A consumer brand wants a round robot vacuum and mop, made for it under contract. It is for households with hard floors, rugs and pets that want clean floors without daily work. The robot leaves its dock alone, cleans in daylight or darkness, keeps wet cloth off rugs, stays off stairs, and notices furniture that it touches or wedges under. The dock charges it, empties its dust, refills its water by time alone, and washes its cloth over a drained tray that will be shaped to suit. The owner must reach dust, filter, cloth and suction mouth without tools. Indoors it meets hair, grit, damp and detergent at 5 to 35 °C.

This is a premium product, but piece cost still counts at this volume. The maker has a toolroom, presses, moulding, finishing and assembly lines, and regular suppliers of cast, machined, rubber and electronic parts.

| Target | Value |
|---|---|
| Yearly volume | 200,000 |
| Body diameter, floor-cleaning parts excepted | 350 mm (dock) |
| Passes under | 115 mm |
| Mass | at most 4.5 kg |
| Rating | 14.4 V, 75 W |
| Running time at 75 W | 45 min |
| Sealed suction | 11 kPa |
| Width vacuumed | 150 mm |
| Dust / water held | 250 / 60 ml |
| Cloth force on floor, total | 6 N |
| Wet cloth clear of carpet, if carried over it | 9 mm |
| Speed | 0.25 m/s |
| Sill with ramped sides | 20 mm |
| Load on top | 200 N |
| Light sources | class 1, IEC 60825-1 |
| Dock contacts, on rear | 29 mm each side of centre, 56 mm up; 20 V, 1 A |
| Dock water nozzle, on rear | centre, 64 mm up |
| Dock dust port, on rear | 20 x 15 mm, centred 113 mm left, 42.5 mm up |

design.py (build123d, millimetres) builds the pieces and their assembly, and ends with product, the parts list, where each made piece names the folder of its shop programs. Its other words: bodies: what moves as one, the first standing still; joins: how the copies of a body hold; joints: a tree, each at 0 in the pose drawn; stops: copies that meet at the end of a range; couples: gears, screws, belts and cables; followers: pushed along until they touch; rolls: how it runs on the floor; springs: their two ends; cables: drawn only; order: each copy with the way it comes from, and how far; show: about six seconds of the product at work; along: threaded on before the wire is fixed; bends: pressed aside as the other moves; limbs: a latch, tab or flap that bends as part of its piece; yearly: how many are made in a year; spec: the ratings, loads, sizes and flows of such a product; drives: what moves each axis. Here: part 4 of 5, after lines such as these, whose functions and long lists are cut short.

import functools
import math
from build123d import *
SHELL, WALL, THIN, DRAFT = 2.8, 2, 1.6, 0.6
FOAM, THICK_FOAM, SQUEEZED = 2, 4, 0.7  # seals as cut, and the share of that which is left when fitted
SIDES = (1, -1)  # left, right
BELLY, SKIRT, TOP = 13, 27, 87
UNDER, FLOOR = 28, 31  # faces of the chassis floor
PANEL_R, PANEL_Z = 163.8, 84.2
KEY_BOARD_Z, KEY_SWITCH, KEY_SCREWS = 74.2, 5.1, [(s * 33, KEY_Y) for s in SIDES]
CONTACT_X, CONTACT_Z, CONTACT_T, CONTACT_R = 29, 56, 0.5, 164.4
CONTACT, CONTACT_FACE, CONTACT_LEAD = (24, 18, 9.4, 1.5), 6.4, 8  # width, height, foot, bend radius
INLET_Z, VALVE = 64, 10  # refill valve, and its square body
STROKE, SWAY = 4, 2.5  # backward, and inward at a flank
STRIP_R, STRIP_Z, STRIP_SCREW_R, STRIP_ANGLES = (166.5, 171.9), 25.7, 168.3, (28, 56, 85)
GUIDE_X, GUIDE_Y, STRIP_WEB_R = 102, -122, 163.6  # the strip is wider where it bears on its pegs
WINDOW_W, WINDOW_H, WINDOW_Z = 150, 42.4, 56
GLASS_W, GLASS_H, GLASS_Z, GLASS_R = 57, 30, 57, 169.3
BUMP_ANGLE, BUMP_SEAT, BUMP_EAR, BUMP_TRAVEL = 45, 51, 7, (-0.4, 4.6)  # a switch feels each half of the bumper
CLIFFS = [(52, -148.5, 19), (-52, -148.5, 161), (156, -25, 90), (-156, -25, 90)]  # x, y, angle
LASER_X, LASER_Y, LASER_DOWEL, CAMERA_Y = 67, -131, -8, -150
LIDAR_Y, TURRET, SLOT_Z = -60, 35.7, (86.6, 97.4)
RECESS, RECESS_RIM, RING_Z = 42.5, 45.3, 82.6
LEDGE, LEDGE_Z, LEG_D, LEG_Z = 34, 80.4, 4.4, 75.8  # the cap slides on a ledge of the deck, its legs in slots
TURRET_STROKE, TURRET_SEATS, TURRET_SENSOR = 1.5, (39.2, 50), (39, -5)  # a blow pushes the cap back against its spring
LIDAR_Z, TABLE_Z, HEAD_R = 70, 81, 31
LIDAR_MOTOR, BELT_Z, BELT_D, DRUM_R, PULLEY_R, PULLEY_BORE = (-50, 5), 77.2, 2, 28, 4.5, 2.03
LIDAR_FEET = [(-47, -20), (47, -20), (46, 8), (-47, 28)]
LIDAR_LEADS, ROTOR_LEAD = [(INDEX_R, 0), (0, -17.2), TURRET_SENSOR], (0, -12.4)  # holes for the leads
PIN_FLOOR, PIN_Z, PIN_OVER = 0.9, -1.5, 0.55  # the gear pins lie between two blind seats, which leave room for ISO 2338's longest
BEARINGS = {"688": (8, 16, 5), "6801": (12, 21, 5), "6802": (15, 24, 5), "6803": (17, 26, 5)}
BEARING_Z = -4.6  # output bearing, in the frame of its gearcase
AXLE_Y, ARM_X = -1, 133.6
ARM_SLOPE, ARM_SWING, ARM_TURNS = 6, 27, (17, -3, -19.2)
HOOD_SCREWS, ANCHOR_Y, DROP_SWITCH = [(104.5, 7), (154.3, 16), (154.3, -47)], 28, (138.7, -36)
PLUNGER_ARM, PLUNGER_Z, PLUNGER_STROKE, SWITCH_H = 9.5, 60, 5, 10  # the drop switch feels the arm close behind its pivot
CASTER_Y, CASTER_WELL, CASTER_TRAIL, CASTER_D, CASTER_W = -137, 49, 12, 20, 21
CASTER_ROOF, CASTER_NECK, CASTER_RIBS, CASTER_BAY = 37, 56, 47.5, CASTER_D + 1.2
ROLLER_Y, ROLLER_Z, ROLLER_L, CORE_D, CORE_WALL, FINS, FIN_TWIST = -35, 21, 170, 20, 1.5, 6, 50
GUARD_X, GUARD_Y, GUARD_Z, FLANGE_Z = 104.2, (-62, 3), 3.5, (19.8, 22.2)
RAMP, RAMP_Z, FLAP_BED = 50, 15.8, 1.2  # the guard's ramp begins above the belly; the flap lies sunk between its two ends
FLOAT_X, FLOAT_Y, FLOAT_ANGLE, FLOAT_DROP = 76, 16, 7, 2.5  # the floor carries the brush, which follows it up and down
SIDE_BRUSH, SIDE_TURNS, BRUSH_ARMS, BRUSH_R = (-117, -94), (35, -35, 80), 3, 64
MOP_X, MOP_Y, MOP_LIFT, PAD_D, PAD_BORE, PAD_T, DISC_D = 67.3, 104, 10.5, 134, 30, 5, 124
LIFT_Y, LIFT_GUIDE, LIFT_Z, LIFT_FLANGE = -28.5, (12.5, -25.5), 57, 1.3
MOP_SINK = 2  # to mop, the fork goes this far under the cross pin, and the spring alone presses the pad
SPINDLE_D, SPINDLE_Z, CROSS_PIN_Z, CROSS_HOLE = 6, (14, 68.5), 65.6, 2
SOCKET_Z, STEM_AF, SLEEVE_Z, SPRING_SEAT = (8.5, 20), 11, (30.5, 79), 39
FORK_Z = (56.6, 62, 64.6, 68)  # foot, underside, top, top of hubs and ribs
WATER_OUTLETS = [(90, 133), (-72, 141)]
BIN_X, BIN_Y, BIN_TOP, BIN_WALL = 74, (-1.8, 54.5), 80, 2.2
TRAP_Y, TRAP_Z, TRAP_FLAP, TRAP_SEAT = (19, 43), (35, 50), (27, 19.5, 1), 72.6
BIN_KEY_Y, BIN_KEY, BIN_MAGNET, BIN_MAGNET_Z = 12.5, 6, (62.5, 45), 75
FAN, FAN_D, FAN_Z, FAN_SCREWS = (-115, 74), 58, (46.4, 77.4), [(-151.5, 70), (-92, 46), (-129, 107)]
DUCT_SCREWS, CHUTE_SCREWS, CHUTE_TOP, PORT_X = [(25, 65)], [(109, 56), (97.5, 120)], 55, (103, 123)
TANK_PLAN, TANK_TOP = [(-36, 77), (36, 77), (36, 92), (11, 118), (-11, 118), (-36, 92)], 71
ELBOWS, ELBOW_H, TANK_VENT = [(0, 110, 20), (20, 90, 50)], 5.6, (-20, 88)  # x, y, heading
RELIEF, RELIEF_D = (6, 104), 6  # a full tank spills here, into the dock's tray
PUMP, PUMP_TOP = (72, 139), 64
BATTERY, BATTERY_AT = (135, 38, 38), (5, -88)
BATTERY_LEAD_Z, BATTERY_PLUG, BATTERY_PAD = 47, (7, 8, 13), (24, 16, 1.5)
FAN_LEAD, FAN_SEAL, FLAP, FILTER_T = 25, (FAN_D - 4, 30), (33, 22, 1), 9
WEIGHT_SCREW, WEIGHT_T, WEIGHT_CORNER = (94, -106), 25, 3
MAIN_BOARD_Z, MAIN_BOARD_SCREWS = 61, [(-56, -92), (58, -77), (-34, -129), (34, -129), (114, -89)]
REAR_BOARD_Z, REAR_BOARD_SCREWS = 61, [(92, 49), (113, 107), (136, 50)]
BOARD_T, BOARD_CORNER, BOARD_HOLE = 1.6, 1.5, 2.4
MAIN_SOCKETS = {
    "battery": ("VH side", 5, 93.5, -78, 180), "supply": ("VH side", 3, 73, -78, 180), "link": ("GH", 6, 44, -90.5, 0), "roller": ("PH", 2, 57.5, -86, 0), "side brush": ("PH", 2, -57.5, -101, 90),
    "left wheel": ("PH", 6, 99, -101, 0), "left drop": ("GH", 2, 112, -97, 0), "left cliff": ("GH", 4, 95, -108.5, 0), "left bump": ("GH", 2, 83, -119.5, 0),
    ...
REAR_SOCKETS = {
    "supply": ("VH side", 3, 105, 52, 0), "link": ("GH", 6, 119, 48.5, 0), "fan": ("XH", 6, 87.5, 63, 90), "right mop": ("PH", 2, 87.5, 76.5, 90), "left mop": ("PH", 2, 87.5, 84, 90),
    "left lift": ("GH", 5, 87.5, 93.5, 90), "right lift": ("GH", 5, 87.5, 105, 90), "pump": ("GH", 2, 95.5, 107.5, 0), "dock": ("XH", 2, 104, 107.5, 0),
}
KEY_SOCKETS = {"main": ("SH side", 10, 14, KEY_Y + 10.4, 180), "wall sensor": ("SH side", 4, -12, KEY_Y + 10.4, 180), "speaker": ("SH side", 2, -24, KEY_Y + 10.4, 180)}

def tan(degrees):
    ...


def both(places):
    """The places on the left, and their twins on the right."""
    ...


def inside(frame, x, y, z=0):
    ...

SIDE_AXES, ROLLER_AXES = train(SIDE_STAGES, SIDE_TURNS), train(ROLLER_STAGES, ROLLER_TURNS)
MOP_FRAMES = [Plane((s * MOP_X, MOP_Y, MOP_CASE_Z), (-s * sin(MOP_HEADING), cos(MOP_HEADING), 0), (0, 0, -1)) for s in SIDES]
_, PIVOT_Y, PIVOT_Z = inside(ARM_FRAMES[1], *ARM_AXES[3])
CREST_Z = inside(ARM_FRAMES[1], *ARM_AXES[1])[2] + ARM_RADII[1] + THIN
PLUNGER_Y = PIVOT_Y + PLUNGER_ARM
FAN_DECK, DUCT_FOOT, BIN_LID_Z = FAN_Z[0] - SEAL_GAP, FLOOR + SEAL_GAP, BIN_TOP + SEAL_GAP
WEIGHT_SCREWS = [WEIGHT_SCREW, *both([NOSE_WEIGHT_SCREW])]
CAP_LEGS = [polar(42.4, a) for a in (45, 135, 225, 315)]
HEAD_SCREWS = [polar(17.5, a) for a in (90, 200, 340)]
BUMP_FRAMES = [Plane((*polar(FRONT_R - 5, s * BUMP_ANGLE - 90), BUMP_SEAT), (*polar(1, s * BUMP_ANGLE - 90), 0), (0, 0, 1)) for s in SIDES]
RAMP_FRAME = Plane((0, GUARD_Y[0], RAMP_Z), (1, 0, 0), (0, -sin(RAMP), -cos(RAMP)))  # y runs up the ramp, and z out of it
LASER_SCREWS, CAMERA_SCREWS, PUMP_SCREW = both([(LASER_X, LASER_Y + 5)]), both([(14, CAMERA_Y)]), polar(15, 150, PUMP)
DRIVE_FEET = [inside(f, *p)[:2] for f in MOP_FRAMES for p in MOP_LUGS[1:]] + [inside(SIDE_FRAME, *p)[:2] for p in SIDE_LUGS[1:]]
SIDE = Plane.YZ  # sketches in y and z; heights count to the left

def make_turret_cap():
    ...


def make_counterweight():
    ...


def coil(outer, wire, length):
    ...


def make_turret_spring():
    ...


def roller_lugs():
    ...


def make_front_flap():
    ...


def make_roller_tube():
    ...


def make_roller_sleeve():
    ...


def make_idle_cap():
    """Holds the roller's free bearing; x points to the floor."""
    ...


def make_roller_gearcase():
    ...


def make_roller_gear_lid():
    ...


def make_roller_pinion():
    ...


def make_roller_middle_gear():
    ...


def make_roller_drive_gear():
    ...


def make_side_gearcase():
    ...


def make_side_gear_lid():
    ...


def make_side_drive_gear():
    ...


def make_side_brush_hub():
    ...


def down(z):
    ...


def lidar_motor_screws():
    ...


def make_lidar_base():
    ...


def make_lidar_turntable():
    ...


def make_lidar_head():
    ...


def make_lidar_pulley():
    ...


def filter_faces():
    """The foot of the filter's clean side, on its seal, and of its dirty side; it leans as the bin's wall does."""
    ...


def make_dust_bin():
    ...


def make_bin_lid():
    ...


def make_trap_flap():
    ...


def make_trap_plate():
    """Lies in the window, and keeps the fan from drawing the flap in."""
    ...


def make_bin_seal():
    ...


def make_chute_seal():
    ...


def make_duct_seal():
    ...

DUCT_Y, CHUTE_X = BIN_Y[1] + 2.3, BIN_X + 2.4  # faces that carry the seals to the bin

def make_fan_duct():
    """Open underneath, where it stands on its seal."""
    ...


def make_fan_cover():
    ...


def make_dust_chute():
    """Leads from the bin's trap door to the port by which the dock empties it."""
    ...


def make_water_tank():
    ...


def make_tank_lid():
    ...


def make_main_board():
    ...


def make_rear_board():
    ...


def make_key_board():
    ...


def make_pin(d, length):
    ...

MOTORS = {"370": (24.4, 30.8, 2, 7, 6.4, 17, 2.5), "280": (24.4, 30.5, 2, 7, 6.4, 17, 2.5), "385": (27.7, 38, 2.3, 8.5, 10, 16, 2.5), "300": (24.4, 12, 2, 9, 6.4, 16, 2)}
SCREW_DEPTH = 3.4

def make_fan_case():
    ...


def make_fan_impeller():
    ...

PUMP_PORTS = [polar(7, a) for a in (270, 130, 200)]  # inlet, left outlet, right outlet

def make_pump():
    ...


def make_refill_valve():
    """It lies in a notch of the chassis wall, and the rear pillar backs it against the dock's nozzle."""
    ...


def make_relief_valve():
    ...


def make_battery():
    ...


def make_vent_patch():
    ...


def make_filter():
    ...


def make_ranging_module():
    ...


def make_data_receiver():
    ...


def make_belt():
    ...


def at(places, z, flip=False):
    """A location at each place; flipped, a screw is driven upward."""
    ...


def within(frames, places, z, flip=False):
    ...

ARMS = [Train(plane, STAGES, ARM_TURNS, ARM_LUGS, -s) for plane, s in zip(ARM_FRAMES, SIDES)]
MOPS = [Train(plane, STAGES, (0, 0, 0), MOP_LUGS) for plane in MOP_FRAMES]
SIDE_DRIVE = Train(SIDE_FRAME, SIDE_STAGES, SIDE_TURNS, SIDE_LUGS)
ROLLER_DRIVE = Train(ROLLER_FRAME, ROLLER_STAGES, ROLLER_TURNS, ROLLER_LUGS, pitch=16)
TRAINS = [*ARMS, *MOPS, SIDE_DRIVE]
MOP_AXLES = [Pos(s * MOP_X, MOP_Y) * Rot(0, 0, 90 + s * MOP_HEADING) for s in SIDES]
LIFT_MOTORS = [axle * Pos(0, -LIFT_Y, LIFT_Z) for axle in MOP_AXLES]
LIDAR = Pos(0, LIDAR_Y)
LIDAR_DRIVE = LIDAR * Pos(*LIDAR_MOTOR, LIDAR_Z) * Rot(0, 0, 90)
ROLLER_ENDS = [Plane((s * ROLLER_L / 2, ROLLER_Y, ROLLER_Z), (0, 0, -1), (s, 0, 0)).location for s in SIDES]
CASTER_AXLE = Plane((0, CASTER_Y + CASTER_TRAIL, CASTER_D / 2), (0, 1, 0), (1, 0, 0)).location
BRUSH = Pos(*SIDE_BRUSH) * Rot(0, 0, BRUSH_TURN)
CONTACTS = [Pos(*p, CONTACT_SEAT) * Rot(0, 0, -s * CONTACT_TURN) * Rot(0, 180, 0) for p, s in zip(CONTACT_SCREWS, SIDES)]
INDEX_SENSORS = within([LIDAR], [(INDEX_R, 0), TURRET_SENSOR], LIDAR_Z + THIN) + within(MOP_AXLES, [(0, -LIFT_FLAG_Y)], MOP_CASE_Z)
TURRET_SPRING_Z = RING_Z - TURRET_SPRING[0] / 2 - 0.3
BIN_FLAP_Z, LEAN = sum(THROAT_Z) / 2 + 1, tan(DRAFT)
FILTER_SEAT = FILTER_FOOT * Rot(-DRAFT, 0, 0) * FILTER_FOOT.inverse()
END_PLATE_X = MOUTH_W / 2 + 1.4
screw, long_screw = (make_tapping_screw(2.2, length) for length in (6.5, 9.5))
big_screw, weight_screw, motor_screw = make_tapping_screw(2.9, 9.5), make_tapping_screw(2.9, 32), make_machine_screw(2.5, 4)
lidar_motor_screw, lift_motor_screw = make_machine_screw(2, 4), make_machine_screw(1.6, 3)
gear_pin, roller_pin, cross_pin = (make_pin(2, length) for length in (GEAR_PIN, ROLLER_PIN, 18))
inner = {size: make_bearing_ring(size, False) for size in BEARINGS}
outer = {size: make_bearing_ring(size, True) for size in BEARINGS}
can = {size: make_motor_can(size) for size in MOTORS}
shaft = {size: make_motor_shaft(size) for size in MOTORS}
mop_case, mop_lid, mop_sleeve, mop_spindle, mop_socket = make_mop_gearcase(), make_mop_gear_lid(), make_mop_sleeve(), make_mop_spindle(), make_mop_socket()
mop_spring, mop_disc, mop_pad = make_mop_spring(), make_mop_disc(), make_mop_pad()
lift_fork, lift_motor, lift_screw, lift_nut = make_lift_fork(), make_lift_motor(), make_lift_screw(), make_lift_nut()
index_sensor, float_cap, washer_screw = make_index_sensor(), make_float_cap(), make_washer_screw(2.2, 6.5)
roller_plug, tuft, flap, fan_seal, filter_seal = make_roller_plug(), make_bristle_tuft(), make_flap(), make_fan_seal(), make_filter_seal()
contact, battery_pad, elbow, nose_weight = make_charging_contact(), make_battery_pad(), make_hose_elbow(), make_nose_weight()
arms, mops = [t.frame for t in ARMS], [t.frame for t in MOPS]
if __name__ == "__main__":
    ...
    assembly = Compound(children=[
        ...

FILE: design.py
        RAMP_FRAME.location * Pos(0, 0.4, -FLAP_BED) * make_front_flap(),  # Front flap-1
        ROLLER_ENDS[0] * Pos(0, 0, -ROLLER_L) * make_roller_tube(),  # Roller tube-1
        ROLLER_ENDS[0] * Pos(0, 0, -ROLLER_L) * make_roller_sleeve(),  # Roller sleeve-1
        *[p * roller_plug for p in ROLLER_ENDS],  # Roller plug
        ROLLER_ENDS[1] * Pos(0, 0, 1.4) * make_idle_cap(),  # Idle cap-1
        ROLLER_DRIVE.frame * make_roller_gearcase(),  # Roller gearcase-1
        ROLLER_DRIVE.frame * make_roller_gear_lid(),  # Roller gear lid-1
        ROLLER_DRIVE.gears[0] * make_roller_drive_gear(),  # Roller drive gear-1
        ROLLER_DRIVE.gears[1] * make_roller_middle_gear(),  # Roller middle gear-1
        ROLLER_DRIVE.gears[2] * make_roller_pinion(),  # Roller pinion-1
        ROLLER_DRIVE.frame * Pos(*ROLLER_AXES[1], PIN_Z) * roller_pin,  # Roller gear pin-1
        ROLLER_DRIVE.motor * can["385"],  # Roller motor-1
        ROLLER_DRIVE.motor * shaft["385"],  # Roller motor rotor-1
        *[Pos(END_PLATE_X + (z - FLANGE_Z[0]) * tan(DRAFT), y, z) * Rot(0, -90, 0) * long_screw for y, z in roller_lugs()],  # Roller case screw
        *[p * outer["6801"] for p in within([*mops, ROLLER_DRIVE.frame], [(0, 0)], BEARING_Z)],  # Bearing 6801 outer
        *[p * inner["6801"] for p in within([*mops, ROLLER_DRIVE.frame], [(0, 0)], BEARING_Z)],  # Bearing 6801 inner
        SIDE_DRIVE.frame * make_side_gearcase(),  # Side gearcase-1
        SIDE_DRIVE.frame * make_side_gear_lid(),  # Side gear lid-1
        SIDE_DRIVE.frame * make_side_drive_gear(),  # Side drive gear-1
        BRUSH * make_side_brush_hub(),  # Side brush hub-1
        *[BRUSH * Rot(0, 0, 360 * k / BRUSH_ARMS) * tuft for k in range(BRUSH_ARMS)],  # Bristle tuft
        BRUSH * Pos(0, 0, 8.2) * Rot(180, 0, 0) * big_screw,  # Brush screw-1
        *[t.motor * can["280"] for t in TRAINS[2:]],  # Small motor
        *[t.motor * shaft["280"] for t in TRAINS[2:]],  # Small motor rotor
        *[p * long_screw for p in at(DRIVE_FEET, UNDER, True)],  # Foot screw
        *[p * mop_case for p in mops],  # Mop gearcase
        *[p * mop_lid for p in mops],  # Mop gear lid
        *[p * mop_sleeve for p in mops],  # Mop sleeve
        *[p * outer["6802"] for p in within(MOP_AXLES, [(0, 0)], FLOOR)],  # Bearing 6802 outer
        *[p * inner["6802"] for p in within(MOP_AXLES, [(0, 0)], FLOOR)],  # Bearing 6802 inner
        *[p * mop_spindle for p in MOP_AXLES],  # Mop spindle
        *[p * Pos(-9, 0, CROSS_PIN_Z) * Rot(0, 90, 0) * cross_pin for p in MOP_AXLES],  # Cross pin
        *[p * mop_socket for p in MOP_AXLES],  # Mop socket
        *[p * Pos(0, 0, SOCKET_Z[1]) * mop_spring for p in MOP_AXLES],  # Mop spring
        *[p * mop_disc for p in MOP_AXLES],  # Mop disc
        *[p * mop_pad for p in MOP_AXLES],  # Mop pad
        *[p * lift_fork for p in MOP_AXLES],  # Lift fork
        *[p * lift_nut for p in within(MOP_AXLES, [(0, -LIFT_Y)], FORK_Z[1])],  # Lift nut
        *[p * lift_motor for p in LIFT_MOTORS],  # Lift motor
        *[p * lift_screw for p in LIFT_MOTORS],  # Lift screw
        *[p * lift_motor_screw for p in within(LIFT_MOTORS, both([(4.5, 0)]), LIFT_FLANGE)],  # Lift motor screw
        LIDAR * make_lidar_base(),  # Lidar base-1
        LIDAR * make_lidar_turntable(),  # Lidar turntable-1
        LIDAR * make_lidar_head(),  # Lidar head-1
        LIDAR * make_ranging_module(),  # Ranging module-1
        LIDAR * make_turret_cap(),  # Turret cap-1
        LIDAR * Pos(0, TURRET_SEATS[0], TURRET_SPRING_Z) * Rot(-90, 0, 0) * make_turret_spring(),  # Turret spring-1
        LIDAR * Pos(0, 0, LIDAR_Z) * outer["6803"],  # Bearing 6803 outer-1
        LIDAR * Pos(0, 0, LIDAR_Z) * inner["6803"],  # Bearing 6803 inner-1
        LIDAR * Pos(0, 0, LIDAR_Z + THIN) * coil(38, 3.8, 3),  # Sending coil-1
        LIDAR * Pos(0, 0, TABLE_Z - WALL - 3) * coil(29, 4.5, 3),  # Receiving coil-1
        *[p * index_sensor for p in INDEX_SENSORS],  # Index sensor
        LIDAR * Pos(0, 0, LIDAR_Z - 2 * THIN) * make_data_receiver(),  # Data receiver-1
        LIDAR_DRIVE * can["300"],  # Lidar motor-1
        LIDAR_DRIVE * shaft["300"],  # Lidar motor rotor-1
        LIDAR * Pos(*LIDAR_MOTOR) * make_lidar_pulley(),  # Lidar pulley-1
        LIDAR * Pos(0, 0, BELT_Z) * make_belt(),  # Belt-1
        *[p * lidar_motor_screw for p in within([LIDAR], lidar_motor_screws(), LIDAR_Z + THIN)],  # Lidar motor screw
        *[p * long_screw for p in within([LIDAR], HEAD_SCREWS, TABLE_Z - WALL, True)],  # Head screw
        *[p * washer_screw for p in within([LIDAR], CAP_LEGS, LEG_Z, True)],  # Cap screw
        *[p * screw for p in within([LIDAR], LIDAR_FEET, LIDAR_Z + THIN)],  # Lidar screw
        Pos() * make_dust_bin(),  # Dust bin-1
        Pos() * make_bin_lid(),  # Bin lid-1
        FILTER_SEAT * make_filter(),  # Filter-1
        Pos(0, 0, BIN_LID_Z - FOAM) * make_bin_seal(),  # Bin seal-1
        *[Pos(s * 16.7, BIN_Y[0] + BIN_WALL + (BIN_TOP - BIN_FLAP_Z) * LEAN, BIN_FLAP_Z) * Rot(DRAFT - 90, 0, 0) * flap for s in SIDES],  # Flap
        SIDE.offset(TRAP_SEAT).location * make_trap_flap(),  # Trap flap-1
        SIDE.offset(TRAP_SEAT - 1).location * make_trap_plate(),  # Trap plate-1
        Pos(*BIN_MAGNET, BIN_MAGNET_Z) * make_pin(10, 3),  # Bin magnet-1
        Pos(0, DUCT_Y, DUCT_FOOT) * Rot(90 - DRAFT, 0, 0) * Pos(0, -DUCT_FOOT) * filter_seal,  # Filter seal-1
        FILTER_SEAT * Pos(0, filter_faces()[0] + THICK_FOAM) * Rot(90, 0, 0) * filter_seal,  # Filter seal-2
        Pos(0, 0, FLOOR) * make_duct_seal(),  # Duct seal-1
        Pos() * make_fan_duct(),  # Fan duct-1
        Pos(*FAN) * make_fan_case(),  # Fan-1
        Pos(*FAN) * make_fan_impeller(),  # Fan impeller-1
        *[Pos(*FAN, z) * fan_seal for z in (FAN_Z[0] - FOAM, FAN_Z[1])],  # Fan seal
        Pos() * make_fan_cover(),  # Fan cover-1
        *[p * big_screw for p in at(FAN_SCREWS, FAN_DECK + WALL)],  # Fan screw
        Pos() * make_dust_chute(),  # Dust chute-1
        Pos(CHUTE_X, 0, FLOOR) * Rot(0, DRAFT, 0) * Pos(-THICK_FOAM, 0, -FLOOR) * SIDE.location * make_chute_seal(),  # Chute seal-1
        Pos() * make_water_tank(),  # Water tank-1
        Pos() * make_tank_lid(),  # Tank lid-1
        Pos(*TANK_VENT, TANK_TOP + THIN) * make_vent_patch(),  # Vent patch-1
        *[Pos(x, y, TANK_TOP + THIN) * Rot(0, 0, heading) * elbow for x, y, heading in ELBOWS],  # Hose elbow
        Pos(*PUMP) * make_pump(),  # Pump-1
        Pos(0, 0, INLET_Z) * make_refill_valve(),  # Refill valve-1
        Pos(*RELIEF, FLOOR) * make_relief_valve(),  # Relief valve-1
        *[p * screw for p in at([*DUCT_SCREWS, *CHUTE_SCREWS, PUMP_SCREW], FLOOR + 6 + THIN)],  # Duct screw
        Pos(*BATTERY_AT, BELLY + WALL) * make_battery(),  # Battery-1
        *[Pos(BATTERY_AT[0] + s * 48, BATTERY_AT[1], BELLY + WALL + BATTERY[2]) * battery_pad for s in SIDES],  # Battery pad
        Pos(0, 0, FLOOR) * make_counterweight(),  # Counterweight-1
        *[p * nose_weight for p in (Pos(0, 0, FLOOR), Pos(0, 0, FLOOR + WEIGHT_T) * Rot(0, 180, 0))],  # Nose weight
        *[p * weight_screw for p in at(WEIGHT_SCREWS, FLOOR + WEIGHT_T)],  # Weight screw
        Pos(0, 0, MAIN_BOARD_Z) * make_main_board(),  # Main board-1
        Pos(0, 0, REAR_BOARD_Z) * make_rear_board(),  # Rear board-1
        Pos(0, 0, KEY_BOARD_Z) * make_key_board(),  # Key board-1
        *[p * screw for p in at(MAIN_BOARD_SCREWS, MAIN_BOARD_Z + BOARD_T) + at(REAR_BOARD_SCREWS, REAR_BOARD_Z + BOARD_T) + at(KEY_SCREWS, KEY_BOARD_Z, True)],  # Board screw
    ])


# Product

HANDS = ("left", "right")
UP, DOWN, BACK, AHEAD, LEFT, RIGHT = (0, 0, 1), (0, 0, -1), (0, 1, 0), (0, -1, 0), (1, 0, 0), (-1, 0, 0)


def copies(name, first, last=None):
    return [f"{name}-{k}" for k in range(first, (last or first) + 1)]


def made(material, finish, *names, **more):
    return {name: {"folder": name.lower().replace(" ", "_"), "material": material, "finish": finish, **more} for name in names}


def bought(what, *names, **more):
    return {name: {"bought": what, **more} for name in names}


def tapped(d, pitch, spacing, depth):
    return [{"male": False, "d": d, "pitch": pitch, "from": [x, 0, 0], "to": [x, 0, -depth]} for x in (spacing / 2, -spacing / 2)]


def motor(what, name, size, grams):
    *_, spacing, d = MOTORS[size]
    case = bought(what, name, finish="zinc steel", material="steel", grams=grams, threads=tapped(d, 0.45 if d > 2 else 0.4, spacing, SCREW_DEPTH))
    return case | bought(what, f"{name} rotor", finish="steel", material="steel")


def unit(what, name, grams, finish="black plastic", material="plastic"):
    return bought(what, name, finish=finish, material=material, grams=grams)


LIFT_UNIT = "N20 gear motor 12 V 600 rpm with M4 lead screw"
BUMP_UNIT = "detector switch 30 V 0.1 A with two ears; sprung plunger, 5 mm of travel, switching 1.5 mm from its free end"
SWITCH_UNIT = "detector switch 30 V 0.1 A with mounting ear; sprung plunger, 5 mm of travel, switching 1 mm from its free end"
FAN_UNIT = "brushless fan motor 14.4 V 50 W 62000 rpm with centrifugal impeller, 13 kPa, and driver"
PIECES = {
    **made("ABS", "white plastic", "Front panel", "Lid"),
    **made("PC-ABS", "white plastic", "Top housing", "Bumper", "Turret cap"),
    **made("PC-ABS", "#262628 plastic", "Chassis", "Bottom cover", "Left wheel hood", "Right wheel hood"),
    **made("PC", "white plastic", "Button strip"),
    **made("PC", "#0b0b0d plastic", "Sensor glass"),
    **made("ABS", "#262628 plastic", "Window bezel", "Bumper strip", "Wheel hub", "Brush housing", "Brush guard", "Mop disc"),
    **made("ABS", "black plastic", "Lidar base", "Lidar turntable", "Lidar head", "Fan duct", "Fan cover", "Dust chute", "Bin lid"),
    **made("PA6-GF30", "dark grey plastic", "Left arm case", "Right arm case", "Left arm cover", "Right arm cover", "Roller gearcase", "Roller gear lid", "Side gearcase", "Side gear lid", "Mop gearcase", "Mop gear lid"),
    **made("acetal (POM)", "white plastic", "Motor pinion", "Second gear", "Roller pinion", "Roller drive gear", "Lift fork"),
    **made("acetal (POM)", "black plastic", "Caster roller", "Mop socket", "Idle cap", "Float cap"),
    **made("PA6", "#e4dcc4 plastic", "First gear", "Wheel gear", "Roller middle gear", "Side drive gear", "Mop sleeve"),
    **made("PA6", "#262628 plastic", "Caster fork", "Side brush hub", "Roller plug"),
    **made("TPE", "black rubber", "Tyre"),
    **made("silicone", "grey rubber", "Roller sleeve"),
    **made("rubber EPDM", "grey rubber", "Throat", "Scraper", "Front flap", "Flap", "Trap flap"),
    **made("foam", "dark grey foam", "Bin seal", "Filter seal", "Duct seal", "Chute seal", "Fan seal", "Battery pad"),
    **made("felt", "light grey felt", "Mop pad"),
    **made("SAN", "clear", "Dust bin"),
    **made("PC", "clear", "Trap plate"),
    **made("PP", "white plastic", "Water tank", "Tank lid"),
    **made("stainless steel 304", "stainless steel", "Wheel spring", "Mop spring", "Bumper spring", "Turret spring"),
    **made("bolt steel 23MnB4", "nickel", "Guide pin", "Caster stem"),
    **made("stainless steel 430", "stainless steel", "Mop spindle", "Caster axle"),
    **made("aluminium 6061-T6", "aluminium", "Roller tube"),  # bears the heat at which the silicone cures
    **made("brass C360", "brass", "Lidar pulley"),
    **made("phosphor bronze", "nickel", "Charging contact"),
    **made("sintered steel", "blackened steel", "Counterweight", "Nose weight"),
    **made("FR4", "green plastic", "Main board", "Rear board", "Key board"),
    **bought("TAPPING 2.9x9.5", "Cover screw", "Housing screw", "Hub screw", "Hood screw", "Brush screw", "Fan screw"),
    **bought("TAPPING 2.2x6.5", "Panel screw", "Strip screw", "Bezel screw", "Sensor screw", "Hanger screw", "Gearcase screw", "Switch screw", "Contact screw", "Lidar screw", "Duct screw", "Board screw"),
    **bought("TAPPING 2.2x9.5", "Roller case screw", "Head screw", "Foot screw", "Float screw"),
    **bought("thread-forming washer-head screw 2.2 x 6.5", "Cap screw", finish="zinc steel", material="steel", threads=[{"male": True, "d": 2.2, "pitch": -0.8, "from": [0, 0, 0], "to": [0, 0, -6.5]}]),
    **bought("TAPPING 2.9x32", "Weight screw"),
    # The machine screws have a locking patch; the others lock in the thread that they form
    **bought("ISO7045 M2.5x4", "Motor screw"),
    **bought("ISO7045 M2x4", "Lidar motor screw"),
    **bought("ISO7045 M1.6x3", "Lift motor screw"),
    **bought("ISO4032 M4", "Lift nut"),
    **bought("ISO2338 2x14", "First gear pin", "Second gear pin"),
    **bought("ISO2338 2x12", "Roller gear pin"),
    **bought("spring pin ISO 8752 2x18", "Cross pin", finish="blackened steel", material="spring steel"),
    **bought("MAGNET 6x3", "Magnet"),
    **bought("MAGNET 10x3", "Bin magnet"),
    **{f"Bearing {size} {ring}": {"bought": f"BEARING {size}"} for size in BEARINGS for ring in ("outer", "inner")},  # with rubber seals, stainless over the mops; the lidar's has shields and light oil
    **motor("RK-370 DC motor 12 V 4 W 5000 rpm with knurled shaft and magnetic encoder", "Wheel motor", "370", 56),
    **motor("RC-280 DC motor 12 V 5 W 10000 rpm with knurled shaft and side tags", "Small motor", "280", 46),
    **motor("RS-385 DC motor 14.4 V 15 W 12000 rpm with knurled shaft", "Roller motor", "385", 72),
    **motor("RF-300 DC motor 5 V 0.3 W 3000 rpm", "Lidar motor", "300", 20),

    **bought(LIFT_UNIT, "Lift motor", finish="brass", material="steel", grams=10, threads=tapped(1.6, 0.35, 9, 2.2)),
    **bought(LIFT_UNIT, "Lift screw", finish="steel", material="steel", grams=2, threads=[{"male": True, "d": 4, "pitch": 0.7, "from": [0, 0, 1], "to": [0, 0, 20]}]),
    **unit(FAN_UNIT, "Fan", 110, "light grey plastic"),
    **unit(FAN_UNIT, "Fan impeller", 30),
    **unit("twin-outlet peristaltic dosing pump 12 V 1 W", "Pump", 28, "white plastic"),
    **unit("push-in hose elbow 4 mm", "Hose elbow", 0.2, "white plastic"),
    **unit("vent patch 7 mm, water-tight membrane on PP", "Vent patch", 0.02, "white plastic", "PP"),
    **unit("check valve 10 mm with collar and hose barb", "Refill valve", 2, "grey plastic"),
    **unit("push-in relief valve 6 mm, opening at 0.1 bar", "Relief valve", 0.2, "black plastic", "PP"),
    **unit("lithium-ion battery of eight 18650 cells, 14.4 V 5200 mAh, with protection board, fuse, thermistor and socket", "Battery", 400, "#1f7fd6 plastic"),
    **unit("pleated HEPA filter 86 x 45 x 9", "Filter", 9, "white felt"),
    **unit("infrared cliff sensor 3.3 V", "Cliff sensor", 3),
    **unit("ultrasonic carpet sensor 300 kHz 10 mm", "Carpet sensor", 2, "aluminium"),
    **unit("MIPI camera module 3.3 V with lamp and dock beacon receivers", "Camera", 18),
    **unit("infrared line laser module 3.3 V 0.1 W class 1", "Line laser", 5),
    **unit("infrared wall distance sensor 3.3 V", "Wall sensor", 5),
    **unit("speaker 26 mm 8 ohm 1 W", "Speaker", 9),
    **unit(BUMP_UNIT, "Bump sensor", 1.4),
    **unit(BUMP_UNIT, "Bump plunger", 0.1, "red plastic"),
    **unit("miniature photo-interrupter 3.3 V", "Index sensor", 0.3),
    **unit("infrared photodiode 5 mm with logic output 3.3 V", "Data receiver", 0.3),
    **unit(SWITCH_UNIT, "Drop switch", 1.4),
    **unit(SWITCH_UNIT, "Drop plunger", 0.1, "red plastic"),
    **unit("laser triangulation ranging module 5 V class 1 with optical data link", "Ranging module", 16),
    **unit("wireless power coil 38 mm 5 V 1 W with driver", "Sending coil", 6, "copper", "copper"),
    **unit("wireless power coil 29 mm 5 V 1 W", "Receiving coil", 5, "copper", "copper"),
    **unit("round drive belt 2 x 205 mm, fitted with 7 % stretch", "Belt", 0.8, "black rubber", "rubber"),
    **bought("tuft of nylon bristles 38 mm", "Bristle tuft", finish="dark grey plastic", material="PA6", flexible=True),
}

BUMPER_TURN = round(math.degrees(STROKE / 2 / (GUIDE_X + 1.1)), 2)  # one slot at the end of its stroke, the other at rest
BODIES, JOINTS, COUPLES, DRIVES, JOINS = {"frame": ["Chassis-1"]}, [], [], [], []


def joint(name, kind, on, parts, origin, axis, **more):
    BODIES[name] = parts
    JOINTS.append({"name": name, "type": kind, "on": on, "moves": name, "at": origin, "axis": axis, **more})


def join(how, *pairs):
    JOINS.extend([a, b, how] for a, b in pairs)


def gearing(name, on, drive, gears, rotor):
    """Hinges and meshes of a train's gears, which are listed from the output back to the motor."""
    labels = [name, *(f"{name} {label}" for label in ("second gear", "first gear", "motor")[4 - len(gears):])]
    for k, (_, small, large) in enumerate(drive.stages[::-1], 1):
        joint(labels[k], "hinge", on, [gears[k], rotor] if k == len(gears) - 1 else [gears[k]], drive.point(k), drive.way)
        COUPLES.append({"follows": labels[k], "drive": labels[k - 1], "ratio": -large / small, "between": [gears[k], gears[k - 1]]})
    join("press", (gears[-1], rotor))


def three_stages(n, output):
    return [output, f"Second gear-{n}", f"First gear-{n}", f"Motor pinion-{n}"]


def bearing(size, n):
    return [f"Bearing {size} outer-{n}", f"Bearing {size} inner-{n}"]


def seat_bearing(size, n, housing, journal):
    join("press", *zip(bearing(size, n), (housing, journal)))


def pins(n):
    return [f"First gear pin-{n}", f"Second gear pin-{n}"]


def flange_screws(n):
    return copies("Motor screw", 2 * n - 1, 2 * n)


def case_screws(n):
    return copies("Gearcase screw", 3 * n - 2, 3 * n)


for n, (hand, arm, mop) in enumerate(zip(HANDS, ARMS, MOPS), 1):
    case, cover = f"{hand.title()} arm case-1", f"{hand.title()} arm cover-1"
    joint(f"{hand} arm", "hinge", "frame", [case, cover, f"Wheel motor-{n}", f"Bearing 688 outer-{n}", *pins(n), *flange_screws(n), *case_screws(n)], arm.point(3), RIGHT, range=[0, ARM_SWING], lifted=True)
    joint(f"{hand} wheel", "hinge", f"{hand} arm", [f"Wheel gear-{n}", f"Wheel hub-{n}", f"Tyre-{n}", f"Hub screw-{n}", f"Bearing 688 inner-{n}"], arm.point(0, -2), arm.way)
    gearing(f"{hand} wheel", f"{hand} arm", arm, three_stages(n, f"Wheel gear-{n}"), f"Wheel motor rotor-{n}")
    joint(f"{hand} drop switch", "slide", "frame", [f"Drop plunger-{n}"], (SIDES[n - 1] * DROP_SWITCH[0], PLUNGER_Y, CREST_Z + WALL + 1), DOWN, range=[0, PLUNGER_STROKE])
    joint(f"{hand} bump switch", "slide", "frame", [f"Bump plunger-{n}"], inside(BUMP_FRAMES[n - 1], 3, 0, 3), tuple(-BUMP_FRAMES[n - 1].x_dir), range=list(BUMP_TRAVEL))
    DRIVES.append({"joint": f"{hand} wheel", "by": [f"Wheel motor-{n}", f"Wheel motor rotor-{n}"], "rated": 0.3, "peak": 1, "speed": 500})
    seat_bearing("688", n, case, f"Wheel gear-{n}")
    join("press", *((pin, case) for pin in pins(n)))
    join("overmould", (f"Tyre-{n}", f"Wheel hub-{n}"))

    case, sleeve, spindle = f"Mop gearcase-{n}", f"Mop sleeve-{n}", f"Mop spindle-{n}"
    joint(f"{hand} mop", "hinge", "frame", [sleeve, f"Bearing 6801 inner-{n}", f"Bearing 6802 inner-{n}"], mop.point(0), mop.way)
    gearing(f"{hand} mop", "frame", mop, three_stages(n + 2, sleeve), f"Small motor rotor-{n}")
    joint(f"{hand} mop lift", "slide", "frame", [f"Lift fork-{n}", f"Lift nut-{n}"], inside(mop.plane, *LIFT_GUIDE, down(FORK_Z[0])), UP, range=[-MOP_SINK, MOP_LIFT])
    joint(f"{hand} lift motor", "hinge", "frame", [f"Lift screw-{n}"], inside(mop.plane, 0, LIFT_Y, down(LIFT_Z)), UP)
    joint(f"{hand} pad", "slide", f"{hand} mop", [spindle, f"Cross pin-{n}", f"Mop socket-{n}", f"Mop disc-{n}", f"Mop pad-{n}", f"Magnet-{n + 8}"], mop.point(0), UP, range=[-MOP_SINK, MOP_LIFT])
    COUPLES.append({"follows": f"{hand} lift motor", "drive": f"{hand} mop lift", "ratio": -360 / 0.7, "between": [f"Lift screw-{n}", f"Lift nut-{n}"]})
    DRIVES.append({"joint": f"{hand} mop", "by": [f"Small motor-{n}", f"Small motor rotor-{n}"], "rated": 0.2, "peak": 0.4, "speed": 1070})
    DRIVES.append({"joint": f"{hand} mop lift", "by": [f"Lift motor-{n}", f"Lift screw-{n}"], "rated": 25, "peak": 50, "speed": 7})
    seat_bearing("6801", n, case, sleeve)
    seat_bearing("6802", n, f"Mop gear lid-{n}", sleeve)
    join("press", *((pin, case) for pin in pins(n + 2)), (f"Guide pin-{n}", f"Mop gear lid-{n}"), (f"Cross pin-{n}", spindle), (f"Mop socket-{n}", spindle), (f"Lift nut-{n}", f"Lift fork-{n}"))
    join("magnet", (f"Magnet-{n + 8}", spindle))
    join("glue", (f"Magnet-{n + 8}", f"Mop disc-{n}"), (f"Index sensor-{n + 2}", case))
    join("glue", (f"Mop pad-{n}", f"Mop disc-{n}"))

joint("side brush", "hinge", "frame", ["Side drive gear-1", "Side brush hub-1", "Brush screw-1", *copies("Bristle tuft", 1, 3)], SIDE_DRIVE.point(0, 16), SIDE_DRIVE.way)
gearing("side brush", "frame", SIDE_DRIVE, three_stages(5, "Side drive gear-1"), "Small motor rotor-3")
joint("brush float", "hinge", "frame", ["Brush housing-1", "Throat-1", "Brush guard-1", "Scraper-1", "Front flap-1", "Idle cap-1", "Roller gearcase-1", "Roller gear lid-1", "Roller gear pin-1", "Roller motor-1", "Bearing 688 outer-3", "Bearing 6801 outer-3", *flange_screws(6), *copies("Roller case screw", 1, 2)], (0, FLOAT_Y, ROLLER_Z), RIGHT, range=[-FLOAT_DROP, FLOAT_ANGLE], holds_by="load", lifted=True)
joint("roller", "hinge", "brush float", ["Roller tube-1", "Roller sleeve-1", *copies("Roller plug", 1, 2), "Roller drive gear-1", "Bearing 688 inner-3", "Bearing 6801 inner-3"], (0, ROLLER_Y, ROLLER_Z), LEFT)
gearing("roller", "brush float", ROLLER_DRIVE, ["Roller drive gear-1", "Roller middle gear-1", "Roller pinion-1"], "Roller motor rotor-1")
joint("caster", "hinge", "frame", ["Caster fork-1", "Caster axle-1"], (0, CASTER_Y, CASTER_ROOF), UP)
joint("caster roller", "hinge", "caster", ["Caster roller-1"], tuple(CASTER_AXLE.position), LEFT)
joint("lidar", "hinge", "frame", ["Lidar turntable-1", "Lidar head-1", "Ranging module-1", "Receiving coil-1", "Bearing 6803 inner-1", *copies("Head screw", 1, 3)], (0, LIDAR_Y, LIDAR_Z), UP)
joint("lidar motor", "hinge", "frame", ["Lidar pulley-1", "Lidar motor rotor-1"], tuple(LIDAR_DRIVE.position), UP)
joint("fan", "hinge", "frame", ["Fan impeller-1"], (*FAN, FAN_Z[0] + 20), UP)
joint(
    "bumper", "turn-slide", "frame", ["Bumper-1", "Bumper strip-1", "Window bezel-1", *copies("Strip screw", 1, 6), *copies("Bezel screw", 1, 2)], (0, GUIDE_Y, STRIP_Z + 1), BACK,
    about=UP, range={"slide": [0, STROKE], "turn": [-BUMPER_TURN, BUMPER_TURN]}, after={"bumper.slide": STROKE / 2},
)
joint("turret", "slide", "frame", ["Turret cap-1", *copies("Cap screw", 1, 4)], (0, LIDAR_Y, RING_Z), BACK, range=[0, TURRET_STROKE])
joint("lid", "slide", "frame", ["Lid-1", *copies("Magnet", 5, 8)], (0, 50, PANEL_Z), UP, range=[0, 80], loose=True)  # four pairs of magnets hold it
FLAPS = [*copies("Flap", 1, 2), "Trap flap-1"]
joint("bin", "slide", "frame", ["Dust bin-1", "Bin lid-1", "Bin seal-1", "Filter-1", "Filter seal-2", "Trap plate-1", "Bin magnet-1", *FLAPS], (0, sum(BIN_Y) / 2, FLOOR + 20), UP, range=[0, 60], comes_out=True)
COUPLES.append({"follows": "lidar motor", "drive": "lidar", "between": ["Lidar pulley-1", "Lidar turntable-1"], "belt": "Belt-1"})
DRIVES += [  # each peak is what the driver's current limit allows
    {"joint": "side brush", "by": ["Small motor-3", "Small motor rotor-3"], "rated": 0.15, "peak": 0.18, "speed": 1280},
    {"joint": "roller", "by": ["Roller motor-1", "Roller motor rotor-1"], "rated": 0.085, "peak": 0.12, "speed": 8000},
    {"joint": "lidar", "by": ["Lidar motor-1", "Lidar motor rotor-1"], "rated": 0.003, "peak": 0.01, "speed": 1800},
    {"joint": "fan", "by": ["Fan-1", "Fan impeller-1"], "rated": 0.006, "peak": 0.007, "speed": 372000},
]
seat_bearing("688", 3, "Idle cap-1", "Roller plug-2")
seat_bearing("6801", 3, "Roller gearcase-1", "Roller drive gear-1")
seat_bearing("6803", 1, "Lidar base-1", "Lidar turntable-1")
join("press", *((pin, "Side gearcase-1") for pin in pins(5)), ("Roller gear pin-1", "Roller gearcase-1"))
join("press", ("Relief valve-1", "Water tank-1"), *((elbow, "Tank lid-1") for elbow in copies("Hose elbow", 1, 2)))
join("glue", *((m, "Top housing-1") for m in copies("Magnet", 1, 4)), *((m, "Lid-1") for m in copies("Magnet", 5, 8)))
join("glue", ("Lidar pulley-1", "Lidar motor rotor-1"), ("Carpet sensor-1", "Chassis-1"), *((plug, "Roller tube-1") for plug in copies("Roller plug", 1, 2)))
join("overmould", ("Roller sleeve-1", "Roller tube-1"), *(("Side brush hub-1", tuft) for tuft in copies("Bristle tuft", 1, 3)))
join("snap", ("Brush guard-1", "Brush housing-1"), ("Bin lid-1", "Dust bin-1"), ("Caster axle-1", "Caster fork-1"), ("Caster stem-1", "Chassis-1"))
join("weld", ("Tank lid-1", "Water tank-1"), ("Vent patch-1", "Tank lid-1"))
join("glue", ("Throat-1", "Brush housing-1"), ("Scraper-1", "Brush guard-1"), ("Front flap-1", "Brush guard-1"), ("Sensor glass-1", "Camera-1"))
join("glue", ("Filter seal-1", "Fan duct-1"), ("Filter seal-2", "Filter-1"), ("Bin seal-1", "Bin lid-1"), ("Duct seal-1", "Chassis-1"), ("Chute seal-1", "Dust chute-1"))
join("glue", *((flap, "Dust bin-1") for flap in FLAPS))  # by their top edges only: the fan opens the inner two, the dock's suction the trap flap
join("glue", *((foam, "Battery-1") for foam in copies("Battery pad", 1, 2)), *((seal, "Fan-1") for seal in copies("Fan seal", 1, 2)))
join("glue", ("Trap plate-1", "Trap flap-1"), ("Bin magnet-1", "Bin lid-1"))
join("glue", *((part, "Lidar base-1") for part in ("Sending coil-1", "Data receiver-1", *copies("Index sensor", 1, 2))), ("Receiving coil-1", "Lidar turntable-1"))


def put(parts, way=None, travel=60, **more):
    step = {"put": [parts] if isinstance(parts, str) else parts, **more}
    return step | {"from": way, "travel": travel} if way else step


def group(name, *steps):
    return {"group": name, "steps": list(steps)}


def against(way):
    return tuple(-v for v in way)


def gearbox_steps(n, case, motor, way):
    """Motor, pinion, pins and the two stepped gears go into the open case."""
    name, _, number = motor.rpartition("-")
    return [put(case), put([motor, f"{name} rotor-{number}"], against(way)), put(flange_screws(n), way), put(f"Motor pinion-{n}", way), put(pins(n), way), put(f"First gear-{n}", way), put(f"Second gear-{n}", way)]


def wheel_steps(n):
    hand, way = HANDS[n - 1], ARMS[n - 1].way
    back = against(way)
    return [
        group(f"{hand} tyre", put(f"Wheel hub-{n}"), put(f"Tyre-{n}", back)),
        group(f"{hand} arm", *gearbox_steps(n, f"{hand.title()} arm case-1", f"Wheel motor-{n}", way), put(bearing("688", n), back), put(f"Wheel gear-{n}", way), put(f"{hand.title()} arm cover-1", way), put(case_screws(n), back), put(f"@{hand} tyre", back), put(f"Hub screw-{n}", back)),
        put(f"@{hand} arm", UP, 100),
        put(f"{hand.title()} wheel hood-1", UP),
        put(copies("Hood screw", 3 * n - 2, 3 * n), UP),
        put([f"Drop switch-{n}", f"Drop plunger-{n}"], UP),
        put(f"Switch screw-{n}", UP),
        put(f"Wheel spring-{n}", UP),
    ]


def mop_steps(n):
    hand, across = HANDS[n - 1], tuple(MOP_FRAMES[n - 1].x_dir)
    return [
        group(f"{hand} spindle", put(f"Mop spindle-{n}"), put(f"Cross pin-{n}", across)),
        group(f"{hand} fork", put(f"Lift fork-{n}"), put(f"Lift nut-{n}", DOWN)),
        group(
            f"{hand} mop drive",
            *gearbox_steps(n + 2, f"Mop gearcase-{n}", f"Small motor-{n}", DOWN),
            put(bearing("6801", n), UP), put(f"Mop sleeve-{n}", DOWN), put(f"Mop gear lid-{n}", DOWN), put(bearing("6802", n), DOWN), put(case_screws(n + 2), UP),
            put([f"Lift motor-{n}", f"Lift screw-{n}"], DOWN), put(copies("Lift motor screw", 2 * n - 1, 2 * n), UP), put(f"Index sensor-{n + 2}", UP), put(f"@{hand} fork", UP), put(f"Guide pin-{n}", UP),
            put(f"@{hand} spindle", UP, 80), put(f"Mop spring-{n}", DOWN), put(f"Mop socket-{n}", DOWN),
        ),
        put(f"@{hand} mop drive", UP, 80),
    ]


ORDER = [
    put("Chassis-1"),
    put([*copies("Cliff sensor", 1, 4), "Carpet sensor-1", *copies("Line laser", 1, 2), *copies("Charging contact", 1, 2), "Refill valve-1"], UP),
    group("camera", put("Camera-1"), put("Sensor glass-1", AHEAD)),
    put("@camera", UP), put([*copies("Sensor screw", 1, 8), *copies("Contact screw", 1, 2)], UP),
    put(["Counterweight-1", *copies("Nose weight", 1, 2)], UP), put(copies("Weight screw", 1, 3), UP),
    group("side drive", *gearbox_steps(5, "Side gearcase-1", "Small motor-3", DOWN), put("Side drive gear-1", DOWN), put("Side gear lid-1", DOWN), put(case_screws(5), UP)),
    put("@side drive", UP, 80), *wheel_steps(1), *wheel_steps(2), *mop_steps(1), *mop_steps(2), put(copies("Foot screw", 1, 6), DOWN),
    *(put([f"Bump sensor-{n}", f"Bump plunger-{n}"], UP) for n in (1, 2)), put(copies("Sensor screw", 9, 10), UP),
    group("duct", put("Fan duct-1"), put("Filter seal-1", AHEAD)),
    group("chute", put("Dust chute-1"), put("Chute seal-1", RIGHT)),
    put("Duct seal-1", UP), put("@duct", UP), put("@chute", UP), put("Pump-1", UP), put(copies("Duct screw", 1, 4), UP),
    group("fan", put(["Fan-1", "Fan impeller-1"]), put("Fan seal-1", DOWN), put("Fan seal-2", UP)),
    put("@fan", UP), put("Fan cover-1", UP), put(copies("Fan screw", 1, 3), UP),
    group("tank", put("Water tank-1"), put("Tank lid-1", UP), put([*copies("Hose elbow", 1, 2), "Vent patch-1"], UP), put("Relief valve-1", DOWN)),
    put("@tank", UP), put(["Main board-1", "Rear board-1"], UP), put(copies("Board screw", 1, 8), UP),
    group("head", put("Lidar turntable-1"), put("Receiving coil-1", DOWN), put("Ranging module-1", UP), put("Lidar head-1", UP), put(copies("Head screw", 1, 3), DOWN)),
    group(
        "lidar",
        put("Lidar base-1"), put(bearing("6803", 1), UP), put(["Sending coil-1", *copies("Index sensor", 1, 2)], UP), put("Data receiver-1", DOWN), put(["Lidar motor-1", "Lidar motor rotor-1"], DOWN), put(copies("Lidar motor screw", 1, 2), UP),
        put("Lidar pulley-1", UP), put("@head", UP), put("Belt-1", in_place="wound"),
    ),
    put("@lidar", UP), put(copies("Lidar screw", 1, 4), UP),
    group("roller", put("Roller tube-1"), put("Roller sleeve-1", LEFT, 180), put("Roller plug-1", LEFT), put("Roller plug-2", RIGHT), put(bearing("688", 3), RIGHT), put("Idle cap-1", RIGHT)),
    group(
        "roller drive",
        put("Roller gearcase-1"), put(["Roller motor-1", "Roller motor rotor-1"], RIGHT), put(flange_screws(6), LEFT), put(bearing("6801", 3), RIGHT), put("Roller drive gear-1", LEFT),
        put("Roller gear pin-1", LEFT), put("Roller middle gear-1", LEFT), put("Roller pinion-1", LEFT), put("Roller gear lid-1", LEFT),
    ),
    group("guard", put("Brush guard-1"), put(["Scraper-1", "Front flap-1"], DOWN)),
    group("brush", put("Brush housing-1"), put("Throat-1", BACK), put("@roller", DOWN), put("@roller drive", LEFT), put(copies("Roller case screw", 1, 2), path=[[-12, 0, 0], [0, 0, 60]]), put("@guard", DOWN)),
    put("@brush", DOWN, 90), put(copies("Float cap", 1, 2), DOWN), put(copies("Float screw", 1, 2), DOWN),
    # All leads and hoses are plugged in now, from above; the top brings one harness, long enough to be plugged in with the top held 90 mm up
    group(
        "top",
        put("Top housing-1"), put(copies("Magnet", 1, 4), UP), put("Turret spring-1", UP), put("Turret cap-1", UP), put(copies("Cap screw", 1, 4), DOWN, 70),
        put("Button strip-1", UP), put("Front panel-1", UP), put(copies("Panel screw", 1, 4), DOWN, 70), put("Key board-1", DOWN, 70), put(copies("Board screw", 9, 10), DOWN, 70),
        put(["Wall sensor-1", "Speaker-1"], DOWN), put(copies("Hanger screw", 1, 2), DOWN, 70),
    ),
    put("@top", UP, 90), put(copies("Housing screw", 1, 7), DOWN, 70),
    put(copies("Bumper spring", 1, 2), AHEAD),
    group("bumper", put("Bumper-1"), put("Window bezel-1", BACK, 180), put(copies("Bezel screw", 1, 2), BACK, 180)),
    put("@bumper", AHEAD, 190), put("Bumper strip-1", DOWN), put(copies("Strip screw", 1, 6), DOWN),
    group("battery", put("Battery-1"), put(copies("Battery pad", 1, 2), UP)),
    put("@battery", DOWN), put("Bottom cover-1", DOWN), put(copies("Cover screw", 1, 4), DOWN),
    group("caster roller", put("Caster roller-1"), put("Caster axle-1", LEFT)),
    group("caster", put("Caster fork-1"), put("Caster stem-1", DOWN), put("@caster roller", DOWN)),
    put("@caster", DOWN),
    group("side brush", put(copies("Bristle tuft", 1, 3)), put("Side brush hub-1", UP)),
    put("@side brush", DOWN), put("Brush screw-1", DOWN),
    *(step for n, hand in enumerate(HANDS, 1) for step in (group(f"{hand} disc", put(f"Mop disc-{n}"), put(f"Magnet-{n + 8}", UP), put(f"Mop pad-{n}", DOWN)), put(f"@{hand} disc", DOWN))),
    group("filter", put("Filter-1"), put("Filter seal-2", BACK)),
    group("bin lid", put("Bin lid-1"), put("Bin seal-1", DOWN), put("Bin magnet-1", UP)),
    group("trap", put("Trap flap-1"), put("Trap plate-1", RIGHT)),
    group("bin", put("Dust bin-1"), put(copies("Flap", 1, 2), path=[[0, 4, 0], [0, 0, 60]]), put("@trap", LEFT), put("@filter", UP), put("@bin lid", UP)),
    put("@bin", UP, 80),
    group("lid", put("Lid-1"), put(copies("Magnet", 5, 8), DOWN)),
    put("@lid", UP),
]


def end(frame, point, heading=None, body="frame"):
    """A cable's end at a point of a placed part, and the way that it leaves there."""
    place = Plane(frame)
    spot = [body, inside(place, *point)]
    return [*spot, tuple(place.from_local_coords(heading) - place.origin)] if heading else spot


def socket(sockets, z, name, along=0):
    series, _, x, y, angle = sockets[name]
    frame = Pos(x, y, z + BOARD_T) * Rot(0, 0, angle)
    if series == "VH side":
        return end(frame, (along, -7, 4), AHEAD)
    return end(frame, (along, 0, 1.5), AHEAD) if "side" in series else end(frame, (along, 0, 1), UP)


def tag(frame, size, side, heading=None, body="frame"):
    """One of a motor's two solder tags."""
    can, length, *_ = MOTORS[size]
    return end(frame, (side * (can / 2 + 1), 0, 2 - length) if size == "280" else (side * 9, 0, -length - 1.1), heading, body)


def cable(d, colour, start, finish, *way):
    through = [start, *(["frame", point] for point in way), [*finish[:2], *map(against, finish[2:])]]
    return {"d": d, "finish": f"{colour} rubber", "through": through}


main = functools.partial(socket, MAIN_SOCKETS, MAIN_BOARD_Z)
rear = functools.partial(socket, REAR_SOCKETS, REAR_BOARD_Z)
keys = functools.partial(socket, KEY_SOCKETS, KEY_BOARD_Z)
PACK, PUMP_HEAD = Pos(BATTERY_AT[0] + BATTERY[0] / 2 + 5.5, BATTERY_AT[1] + BATTERY_PLUG[1] / 2, BATTERY_LEAD_Z), Pos(*PUMP, PUMP_TOP)
BARBS = [end(Pos(x, y, TANK_TOP + THIN) * Rot(0, 0, heading), (6, 0, 3.2), LEFT) for x, y, heading in ELBOWS]
PORTS = [end(PUMP_HEAD, (*port, -1), UP) for port in PUMP_PORTS]
NIPPLES = [end(Pos(*outlet), (0, 0, FLOOR + 5), UP) for outlet in WATER_OUTLETS]
EYES = [end(Pos(x, y), (0, 0, FLOOR + 3), UP) for x, y, _ in CLIFFS]
CHARGE = [end(place, (CONTACT_LEAD, 0, -CONTACT_T), DOWN) for place in CONTACTS]

# Rails: 14.4 V from the battery to the main board, 13 A with every drive at its limit (two 10 A contacts a pole, 15 A fuse); the controller throttles fan and
#   roller to the rated 75 W. The middle key or the dock closes the main switch; the controller opens it, and so does a pack under 12 V. The supply leads take
#   7 A at most on to the rear board (10 A contacts). 5 V 2 A and 3.3 V 2 A come from two step-down converters on the main board, and 3.3 V from a third on the
#   rear board. The dock's 20 V 1 A goes through a fuse to the BQ24610 charger, which needs no other supply and feeds the pack ahead of the switch (yellow lead).
# Main board: a DRV8870 each for the two wheels (limit 1.65 A; their encoders share the cables), the roller (1.8 A) and the side brush (0.7 A); a MOSFET each for
#   the lidar's motor and coil; the PAM8302 for the speaker; driver, amplifier and detector for the carpet sensor. The STM32 reads keys, cliff, wall, carpet, bump,
#   turret, drop and index sensors and works the lasers; the RV1106 module reads camera and ranging module. Any key, a dropped wheel or a cliff stops the drives.
# Rear board: a reversing DRV8870 each for the two mops (1.2 A; a lost disc shows in the current) and their lifts (0.33 A; a flag tells when each is down, and
#   its current when it is up); a MOSFET for the pump; supply, speed and tacho for the fan, which has its own driver (3.5 A); the bin's sensor. The 12 V motors
#   get their voltage by pulse width.
CABLES = [
    cable(3, "clear", end(Pos(0, 0, INLET_Z), (9, 163, 0), LEFT), BARBS[0], (25, 161.5, 66.5), (40, 144, 72.5), (24.5, 119, 76)),  # hose: refill valve to tank
    cable(3, "clear", BARBS[1], PORTS[0], (41, 105.5, 75), (65, 125, 76.5)),  # hose: tank to pump
    cable(3, "clear", PORTS[1], NIPPLES[0], (77.5, 137, 77.5), (91.5, 128, 67)),  # hose: pump to left pad
    cable(3, "clear", PORTS[2], NIPPLES[1], (56.5, 142.5, 77), (31.5, 156, 73.5), (-1.5, 159, 76), (-45, 152.5, 66.5), (-67, 143, 50)),  # hose: pump to right pad
    cable(2, "yellow", main("supply", -3.96), rear("supply", -3.96), (83, -55.5, 69.5), (105.5, -29.5, 77), (114.5, -0.5, 75.5), (105.5, 28.5, 75)),
    cable(2, "black", main("supply"), rear("supply"), (75, -50.5, 68), (105.5, -28, 79), (117, -2.5, 76), (108, 29, 74)),
    cable(2, "red", main("supply", 3.96), rear("supply", 3.96), (74, -60, 70), (105, -26.5, 77), (116, 5, 78.5), (115, 30.5, 71)),
    cable(2, "white", main("link"), rear("link"), (51, -85.5, 75), (59.5, -60.5, 77), (106.5, -24, 79.5), (118, -2.5, 78), (121, 16, 76), (119.5, 42, 73)),
    cable(2.6, "red", end(PACK, (0, 0, 3.5), BACK), main("battery", 5.94), (87.5, -65, 45.5), (92, -57, 52.5), (91.5, -59.5, 63)),
    cable(2.6, "black", end(PACK, (0, 0, -3.5), BACK), main("battery", -5.94), (90.5, -64, 44), (97.5, -58.5, 57.5)),
    cable(1, "white", end(PACK, (0, 0, 0), BACK), main("battery"), (87.5, -69, 46.5), (92.5, -61.5, 58)),
    cable(2.4, "black", end(Pos(*FAN) * Rot(0, 0, FAN_LEAD), (FAN_D / 2 - 2, 0, FAN_Z[1] - 3), LEFT), rear("fan"), (-78, 87, 75), (-47, 85.5, 77), (-16, 81.5, 74.5), (6.5, 81, 75), (33.5, 80.5, 74.5), (51.5, 70, 74), (76, 64.5, 79), (85.5, 63.5, 74)),
    cable(2.4, "black", end(Pos(ARM_X, PIVOT_Y, PIVOT_Z), (-31.6, 0, 9.5), UP, "left arm"), main("left wheel"), (106, -63, 63.5), (109.5, -87.5, 78.5), (104, -99, 76)),
    cable(2.4, "black", end(Pos(-ARM_X, PIVOT_Y, PIVOT_Z), (31.6, 0, 9.5), UP, "right arm"), main("right wheel"), (-94.5, -64.5, 64), (-55.5, -90.5, 76), (-46.5, -94.5, 72.5)),
    cable(1.4, "red", tag(ROLLER_DRIVE.motor, "385", 1, (0, -0.8, -0.6), "brush float"), main("roller", -1), (43.5, -32, 65.5), (39, -41, 65.5), (50.5, -50.5, 60), (52, -74, 74.5), (56, -84, 73.5)),
    cable(1.4, "black", tag(ROLLER_DRIVE.motor, "385", -1, (0, -0.8, -0.6), "brush float"), main("roller", 1), (41.5, -32.5, 67.5), (55.5, -57, 66), (57.5, -80, 78)),
    cable(1.2, "red", tag(SIDE_DRIVE.motor, "280", 1), main("side brush", -1), (-93, -96, 73.5), (-62.5, -100.5, 77.5)),
    cable(1.2, "black", tag(SIDE_DRIVE.motor, "280", -1), main("side brush", 1), (-64.5, -106, 76), (-58.5, -101.5, 74)),
    cable(1.2, "red", tag(MOPS[0].motor, "280", 1), rear("left mop", 1), (38, 141, 78.5), (13.5, 106, 78.5), (23.5, 79, 79.5), (55, 74.5, 78.5), (85, 81.5, 74.5)),
    cable(1.2, "black", tag(MOPS[0].motor, "280", -1), rear("left mop", -1), (9.5, 124.5, 77.5), (10.5, 102.5, 79), (16.5, 84.5, 77), (35, 81, 79), (45, 71.5, 72), (62, 76, 72), (82, 76.5, 75), (87.5, 82, 72)),
    cable(1.2, "red", tag(MOPS[1].motor, "280", 1), rear("right mop", 1), (-13.5, 124, 76), (-21.5, 111.5, 77), (-18.5, 88, 78.5), (-2, 83, 76), (31, 83, 76.5), (52, 72.5, 76), (78, 77.5, 74.5), (86, 77, 71.5)),
    cable(1.2, "black", tag(MOPS[1].motor, "280", -1), rear("right mop", -1), (-31, 151.5, 73), (-34, 147.5, 71.5), (-39, 129.5, 77), (-26.5, 116.5, 78.5), (-19, 92.5, 79.5), (-12, 83, 79), (-4, 81.5, 77), (36.5, 81, 78), (46, 74.5, 77.5), (60, 69.5, 76.5), (74, 80.5, 73.5), (84, 78, 74), (87.5, 76, 71)),
    cable(0.8, "red", end(LIFT_MOTORS[0], (0.6, 1, -25), BACK), rear("left lift", -2.5), (51.5, 66, 34.5), (72, 83, 73)),
    cable(0.8, "black", end(LIFT_MOTORS[0], (-0.6, 1, -25), BACK), rear("left lift", -1.25), (50.5, 67, 35), (62.5, 80.5, 71)),
    cable(0.8, "red", end(LIFT_MOTORS[1], (4.4, 0.6, -25), LEFT), rear("right lift", -2.5), (-75.5, 137, 37.5), (-65, 138.5, 48), (-47.5, 132.5, 54), (-21.5, 127, 52), (12, 123, 51.5), (60, 122, 51.5), (75, 118, 57.5), (82.5, 109, 70)),
    cable(0.8, "black", end(LIFT_MOTORS[1], (4.4, -0.6, -25), LEFT), rear("right lift", -1.25), (-78, 135, 38), (-64.5, 138, 46), (-44, 134.5, 53.5), (-25.5, 125, 51), (11.5, 125, 50.5), (60.5, 123, 51), (77, 118, 57), (85, 109.5, 69)),
    cable(1, "white", end(INDEX_SENSORS[2], (-3, 0, 1), RIGHT), rear("left lift", 1.2), (69.5, 81.5, 62), (79, 90, 72)),
    cable(1, "white", end(INDEX_SENSORS[3], (3, 0, 1), LEFT), rear("right lift", 1.2), (-51, 123, 58), (-6, 125, 50), (17.5, 128, 56.5), (66, 123, 52), (78, 118, 63.5), (82, 112, 69)),
    cable(1, "red", end(Pos(*PUMP), (-7.6, 1.5, FLOOR + 11), RIGHT), rear("pump", -0.6), (56, 134, 59.5), (85, 115.5, 74)),
    cable(1, "black", end(Pos(*PUMP), (-7.6, -1.5, FLOOR + 11), RIGHT), rear("pump", 0.6), (60, 134, 55), (88.5, 116.5, 71)),
    cable(1.4, "red", CHARGE[0], rear("dock", -1), (26.5, 161.5, 52.5), (51.5, 153, 46.5), (64, 143, 61.5), (90, 120.5, 76.5), (102.5, 110, 76)),
    cable(1.4, "black", CHARGE[1], rear("dock", 1), (-28, 161.5, 52), (-2, 163.5, 52), (33, 162, 52.5), (50.5, 152, 44.5), (59, 145, 57), (70, 136.5, 65.5), (94.5, 120.5, 76), (103.5, 110.5, 74.5)),
    cable(1, "red", tag(LIDAR_DRIVE, "300", 1, LEFT), main("lidar", -5), (-36.5, -40, 58.5), (-21.5, -75.5, 68)),
    cable(1, "black", tag(LIDAR_DRIVE, "300", -1, RIGHT), main("lidar", -3.75), (-47, -71, 57.5), (-25.5, -80, 67)),
    cable(1.2, "white", end(LIDAR, (*LIDAR_LEADS[1], LIDAR_Z + THIN), DOWN), main("lidar", -1.9), (-1.5, -78.5, 67.5), (-6.5, -80.5, 65.5), (-12.5, -79, 64), (-17.5, -80, 63.5), (-20.5, -84, 64.5)),
    cable(1, "white", end(LIDAR, (0, 0, LIDAR_Z - 2 * THIN - 1), DOWN), main("lidar", 2.5), (-5.5, -64.5, 58), (-16, -78.5, 68.5)),
    cable(1, "white", end(LIDAR, (*LIDAR_LEADS[0], LIDAR_Z + THIN), DOWN), main("lidar", 3.75), (13, -67.5, 64.5), (-18.5, -79.5, 65.5)),
    cable(1, "white", end(LIDAR, (*LIDAR_LEADS[2], LIDAR_Z + THIN), DOWN), main("lidar", 5), (34, -66, 64.5), (-1, -73.5, 59.5), (-23, -80.5, 65.5)),
    cable(2, "white", keys("main"), main("keys"), (34, -100, 77), (61, -95.5, 76.5), (86, -104, 77.5), (65.5, -130.5, 74.5), (41.5, -133.5, 76.5)),  # service loop of the top
    cable(2, "black", end(Pos(), (-8, -153, GLASS_Z + 11), BACK), main("camera"), (-8.5, -144.5, 72), (-4, -140.5, 78), (3, -140, 78.5), (7.5, -141, 73)),
    cable(1.2, "white", end(Pos(LASER_X, LASER_Y), (0, -4, WINDOW_Z + 16), UP), main("left laser"), (69.5, -127.5, 79), (70.5, -119.5, 73.5)),
    cable(1.2, "white", end(Pos(-LASER_X, LASER_Y), (0, -4, WINDOW_Z + 16), UP), main("right laser"), (-58, -133, 79.5), (-50, -123, 71)),
    cable(1.2, "white", EYES[0], main("left front cliff"), (51.5, -153.5, 70), (55.5, -133, 74.5)),
    cable(1.2, "white", EYES[1], main("right front cliff"), (-55, -147.5, 66.5), (-54, -131, 75.5)),
    cable(1.2, "white", EYES[2], main("left cliff"), (160, -33.5, 54), (147, -73, 76), (143.5, -83, 53), (126, -92.5, 62), (104.5, -105, 73)),
    cable(1.2, "white", EYES[3], main("right cliff"), (-154.5, -26.5, 49.5), (-152.5, -57.5, 75.5), (-148, -76, 69), (-141, -83, 49), (-97, -93, 67.5), (-54.5, -96.5, 73)),
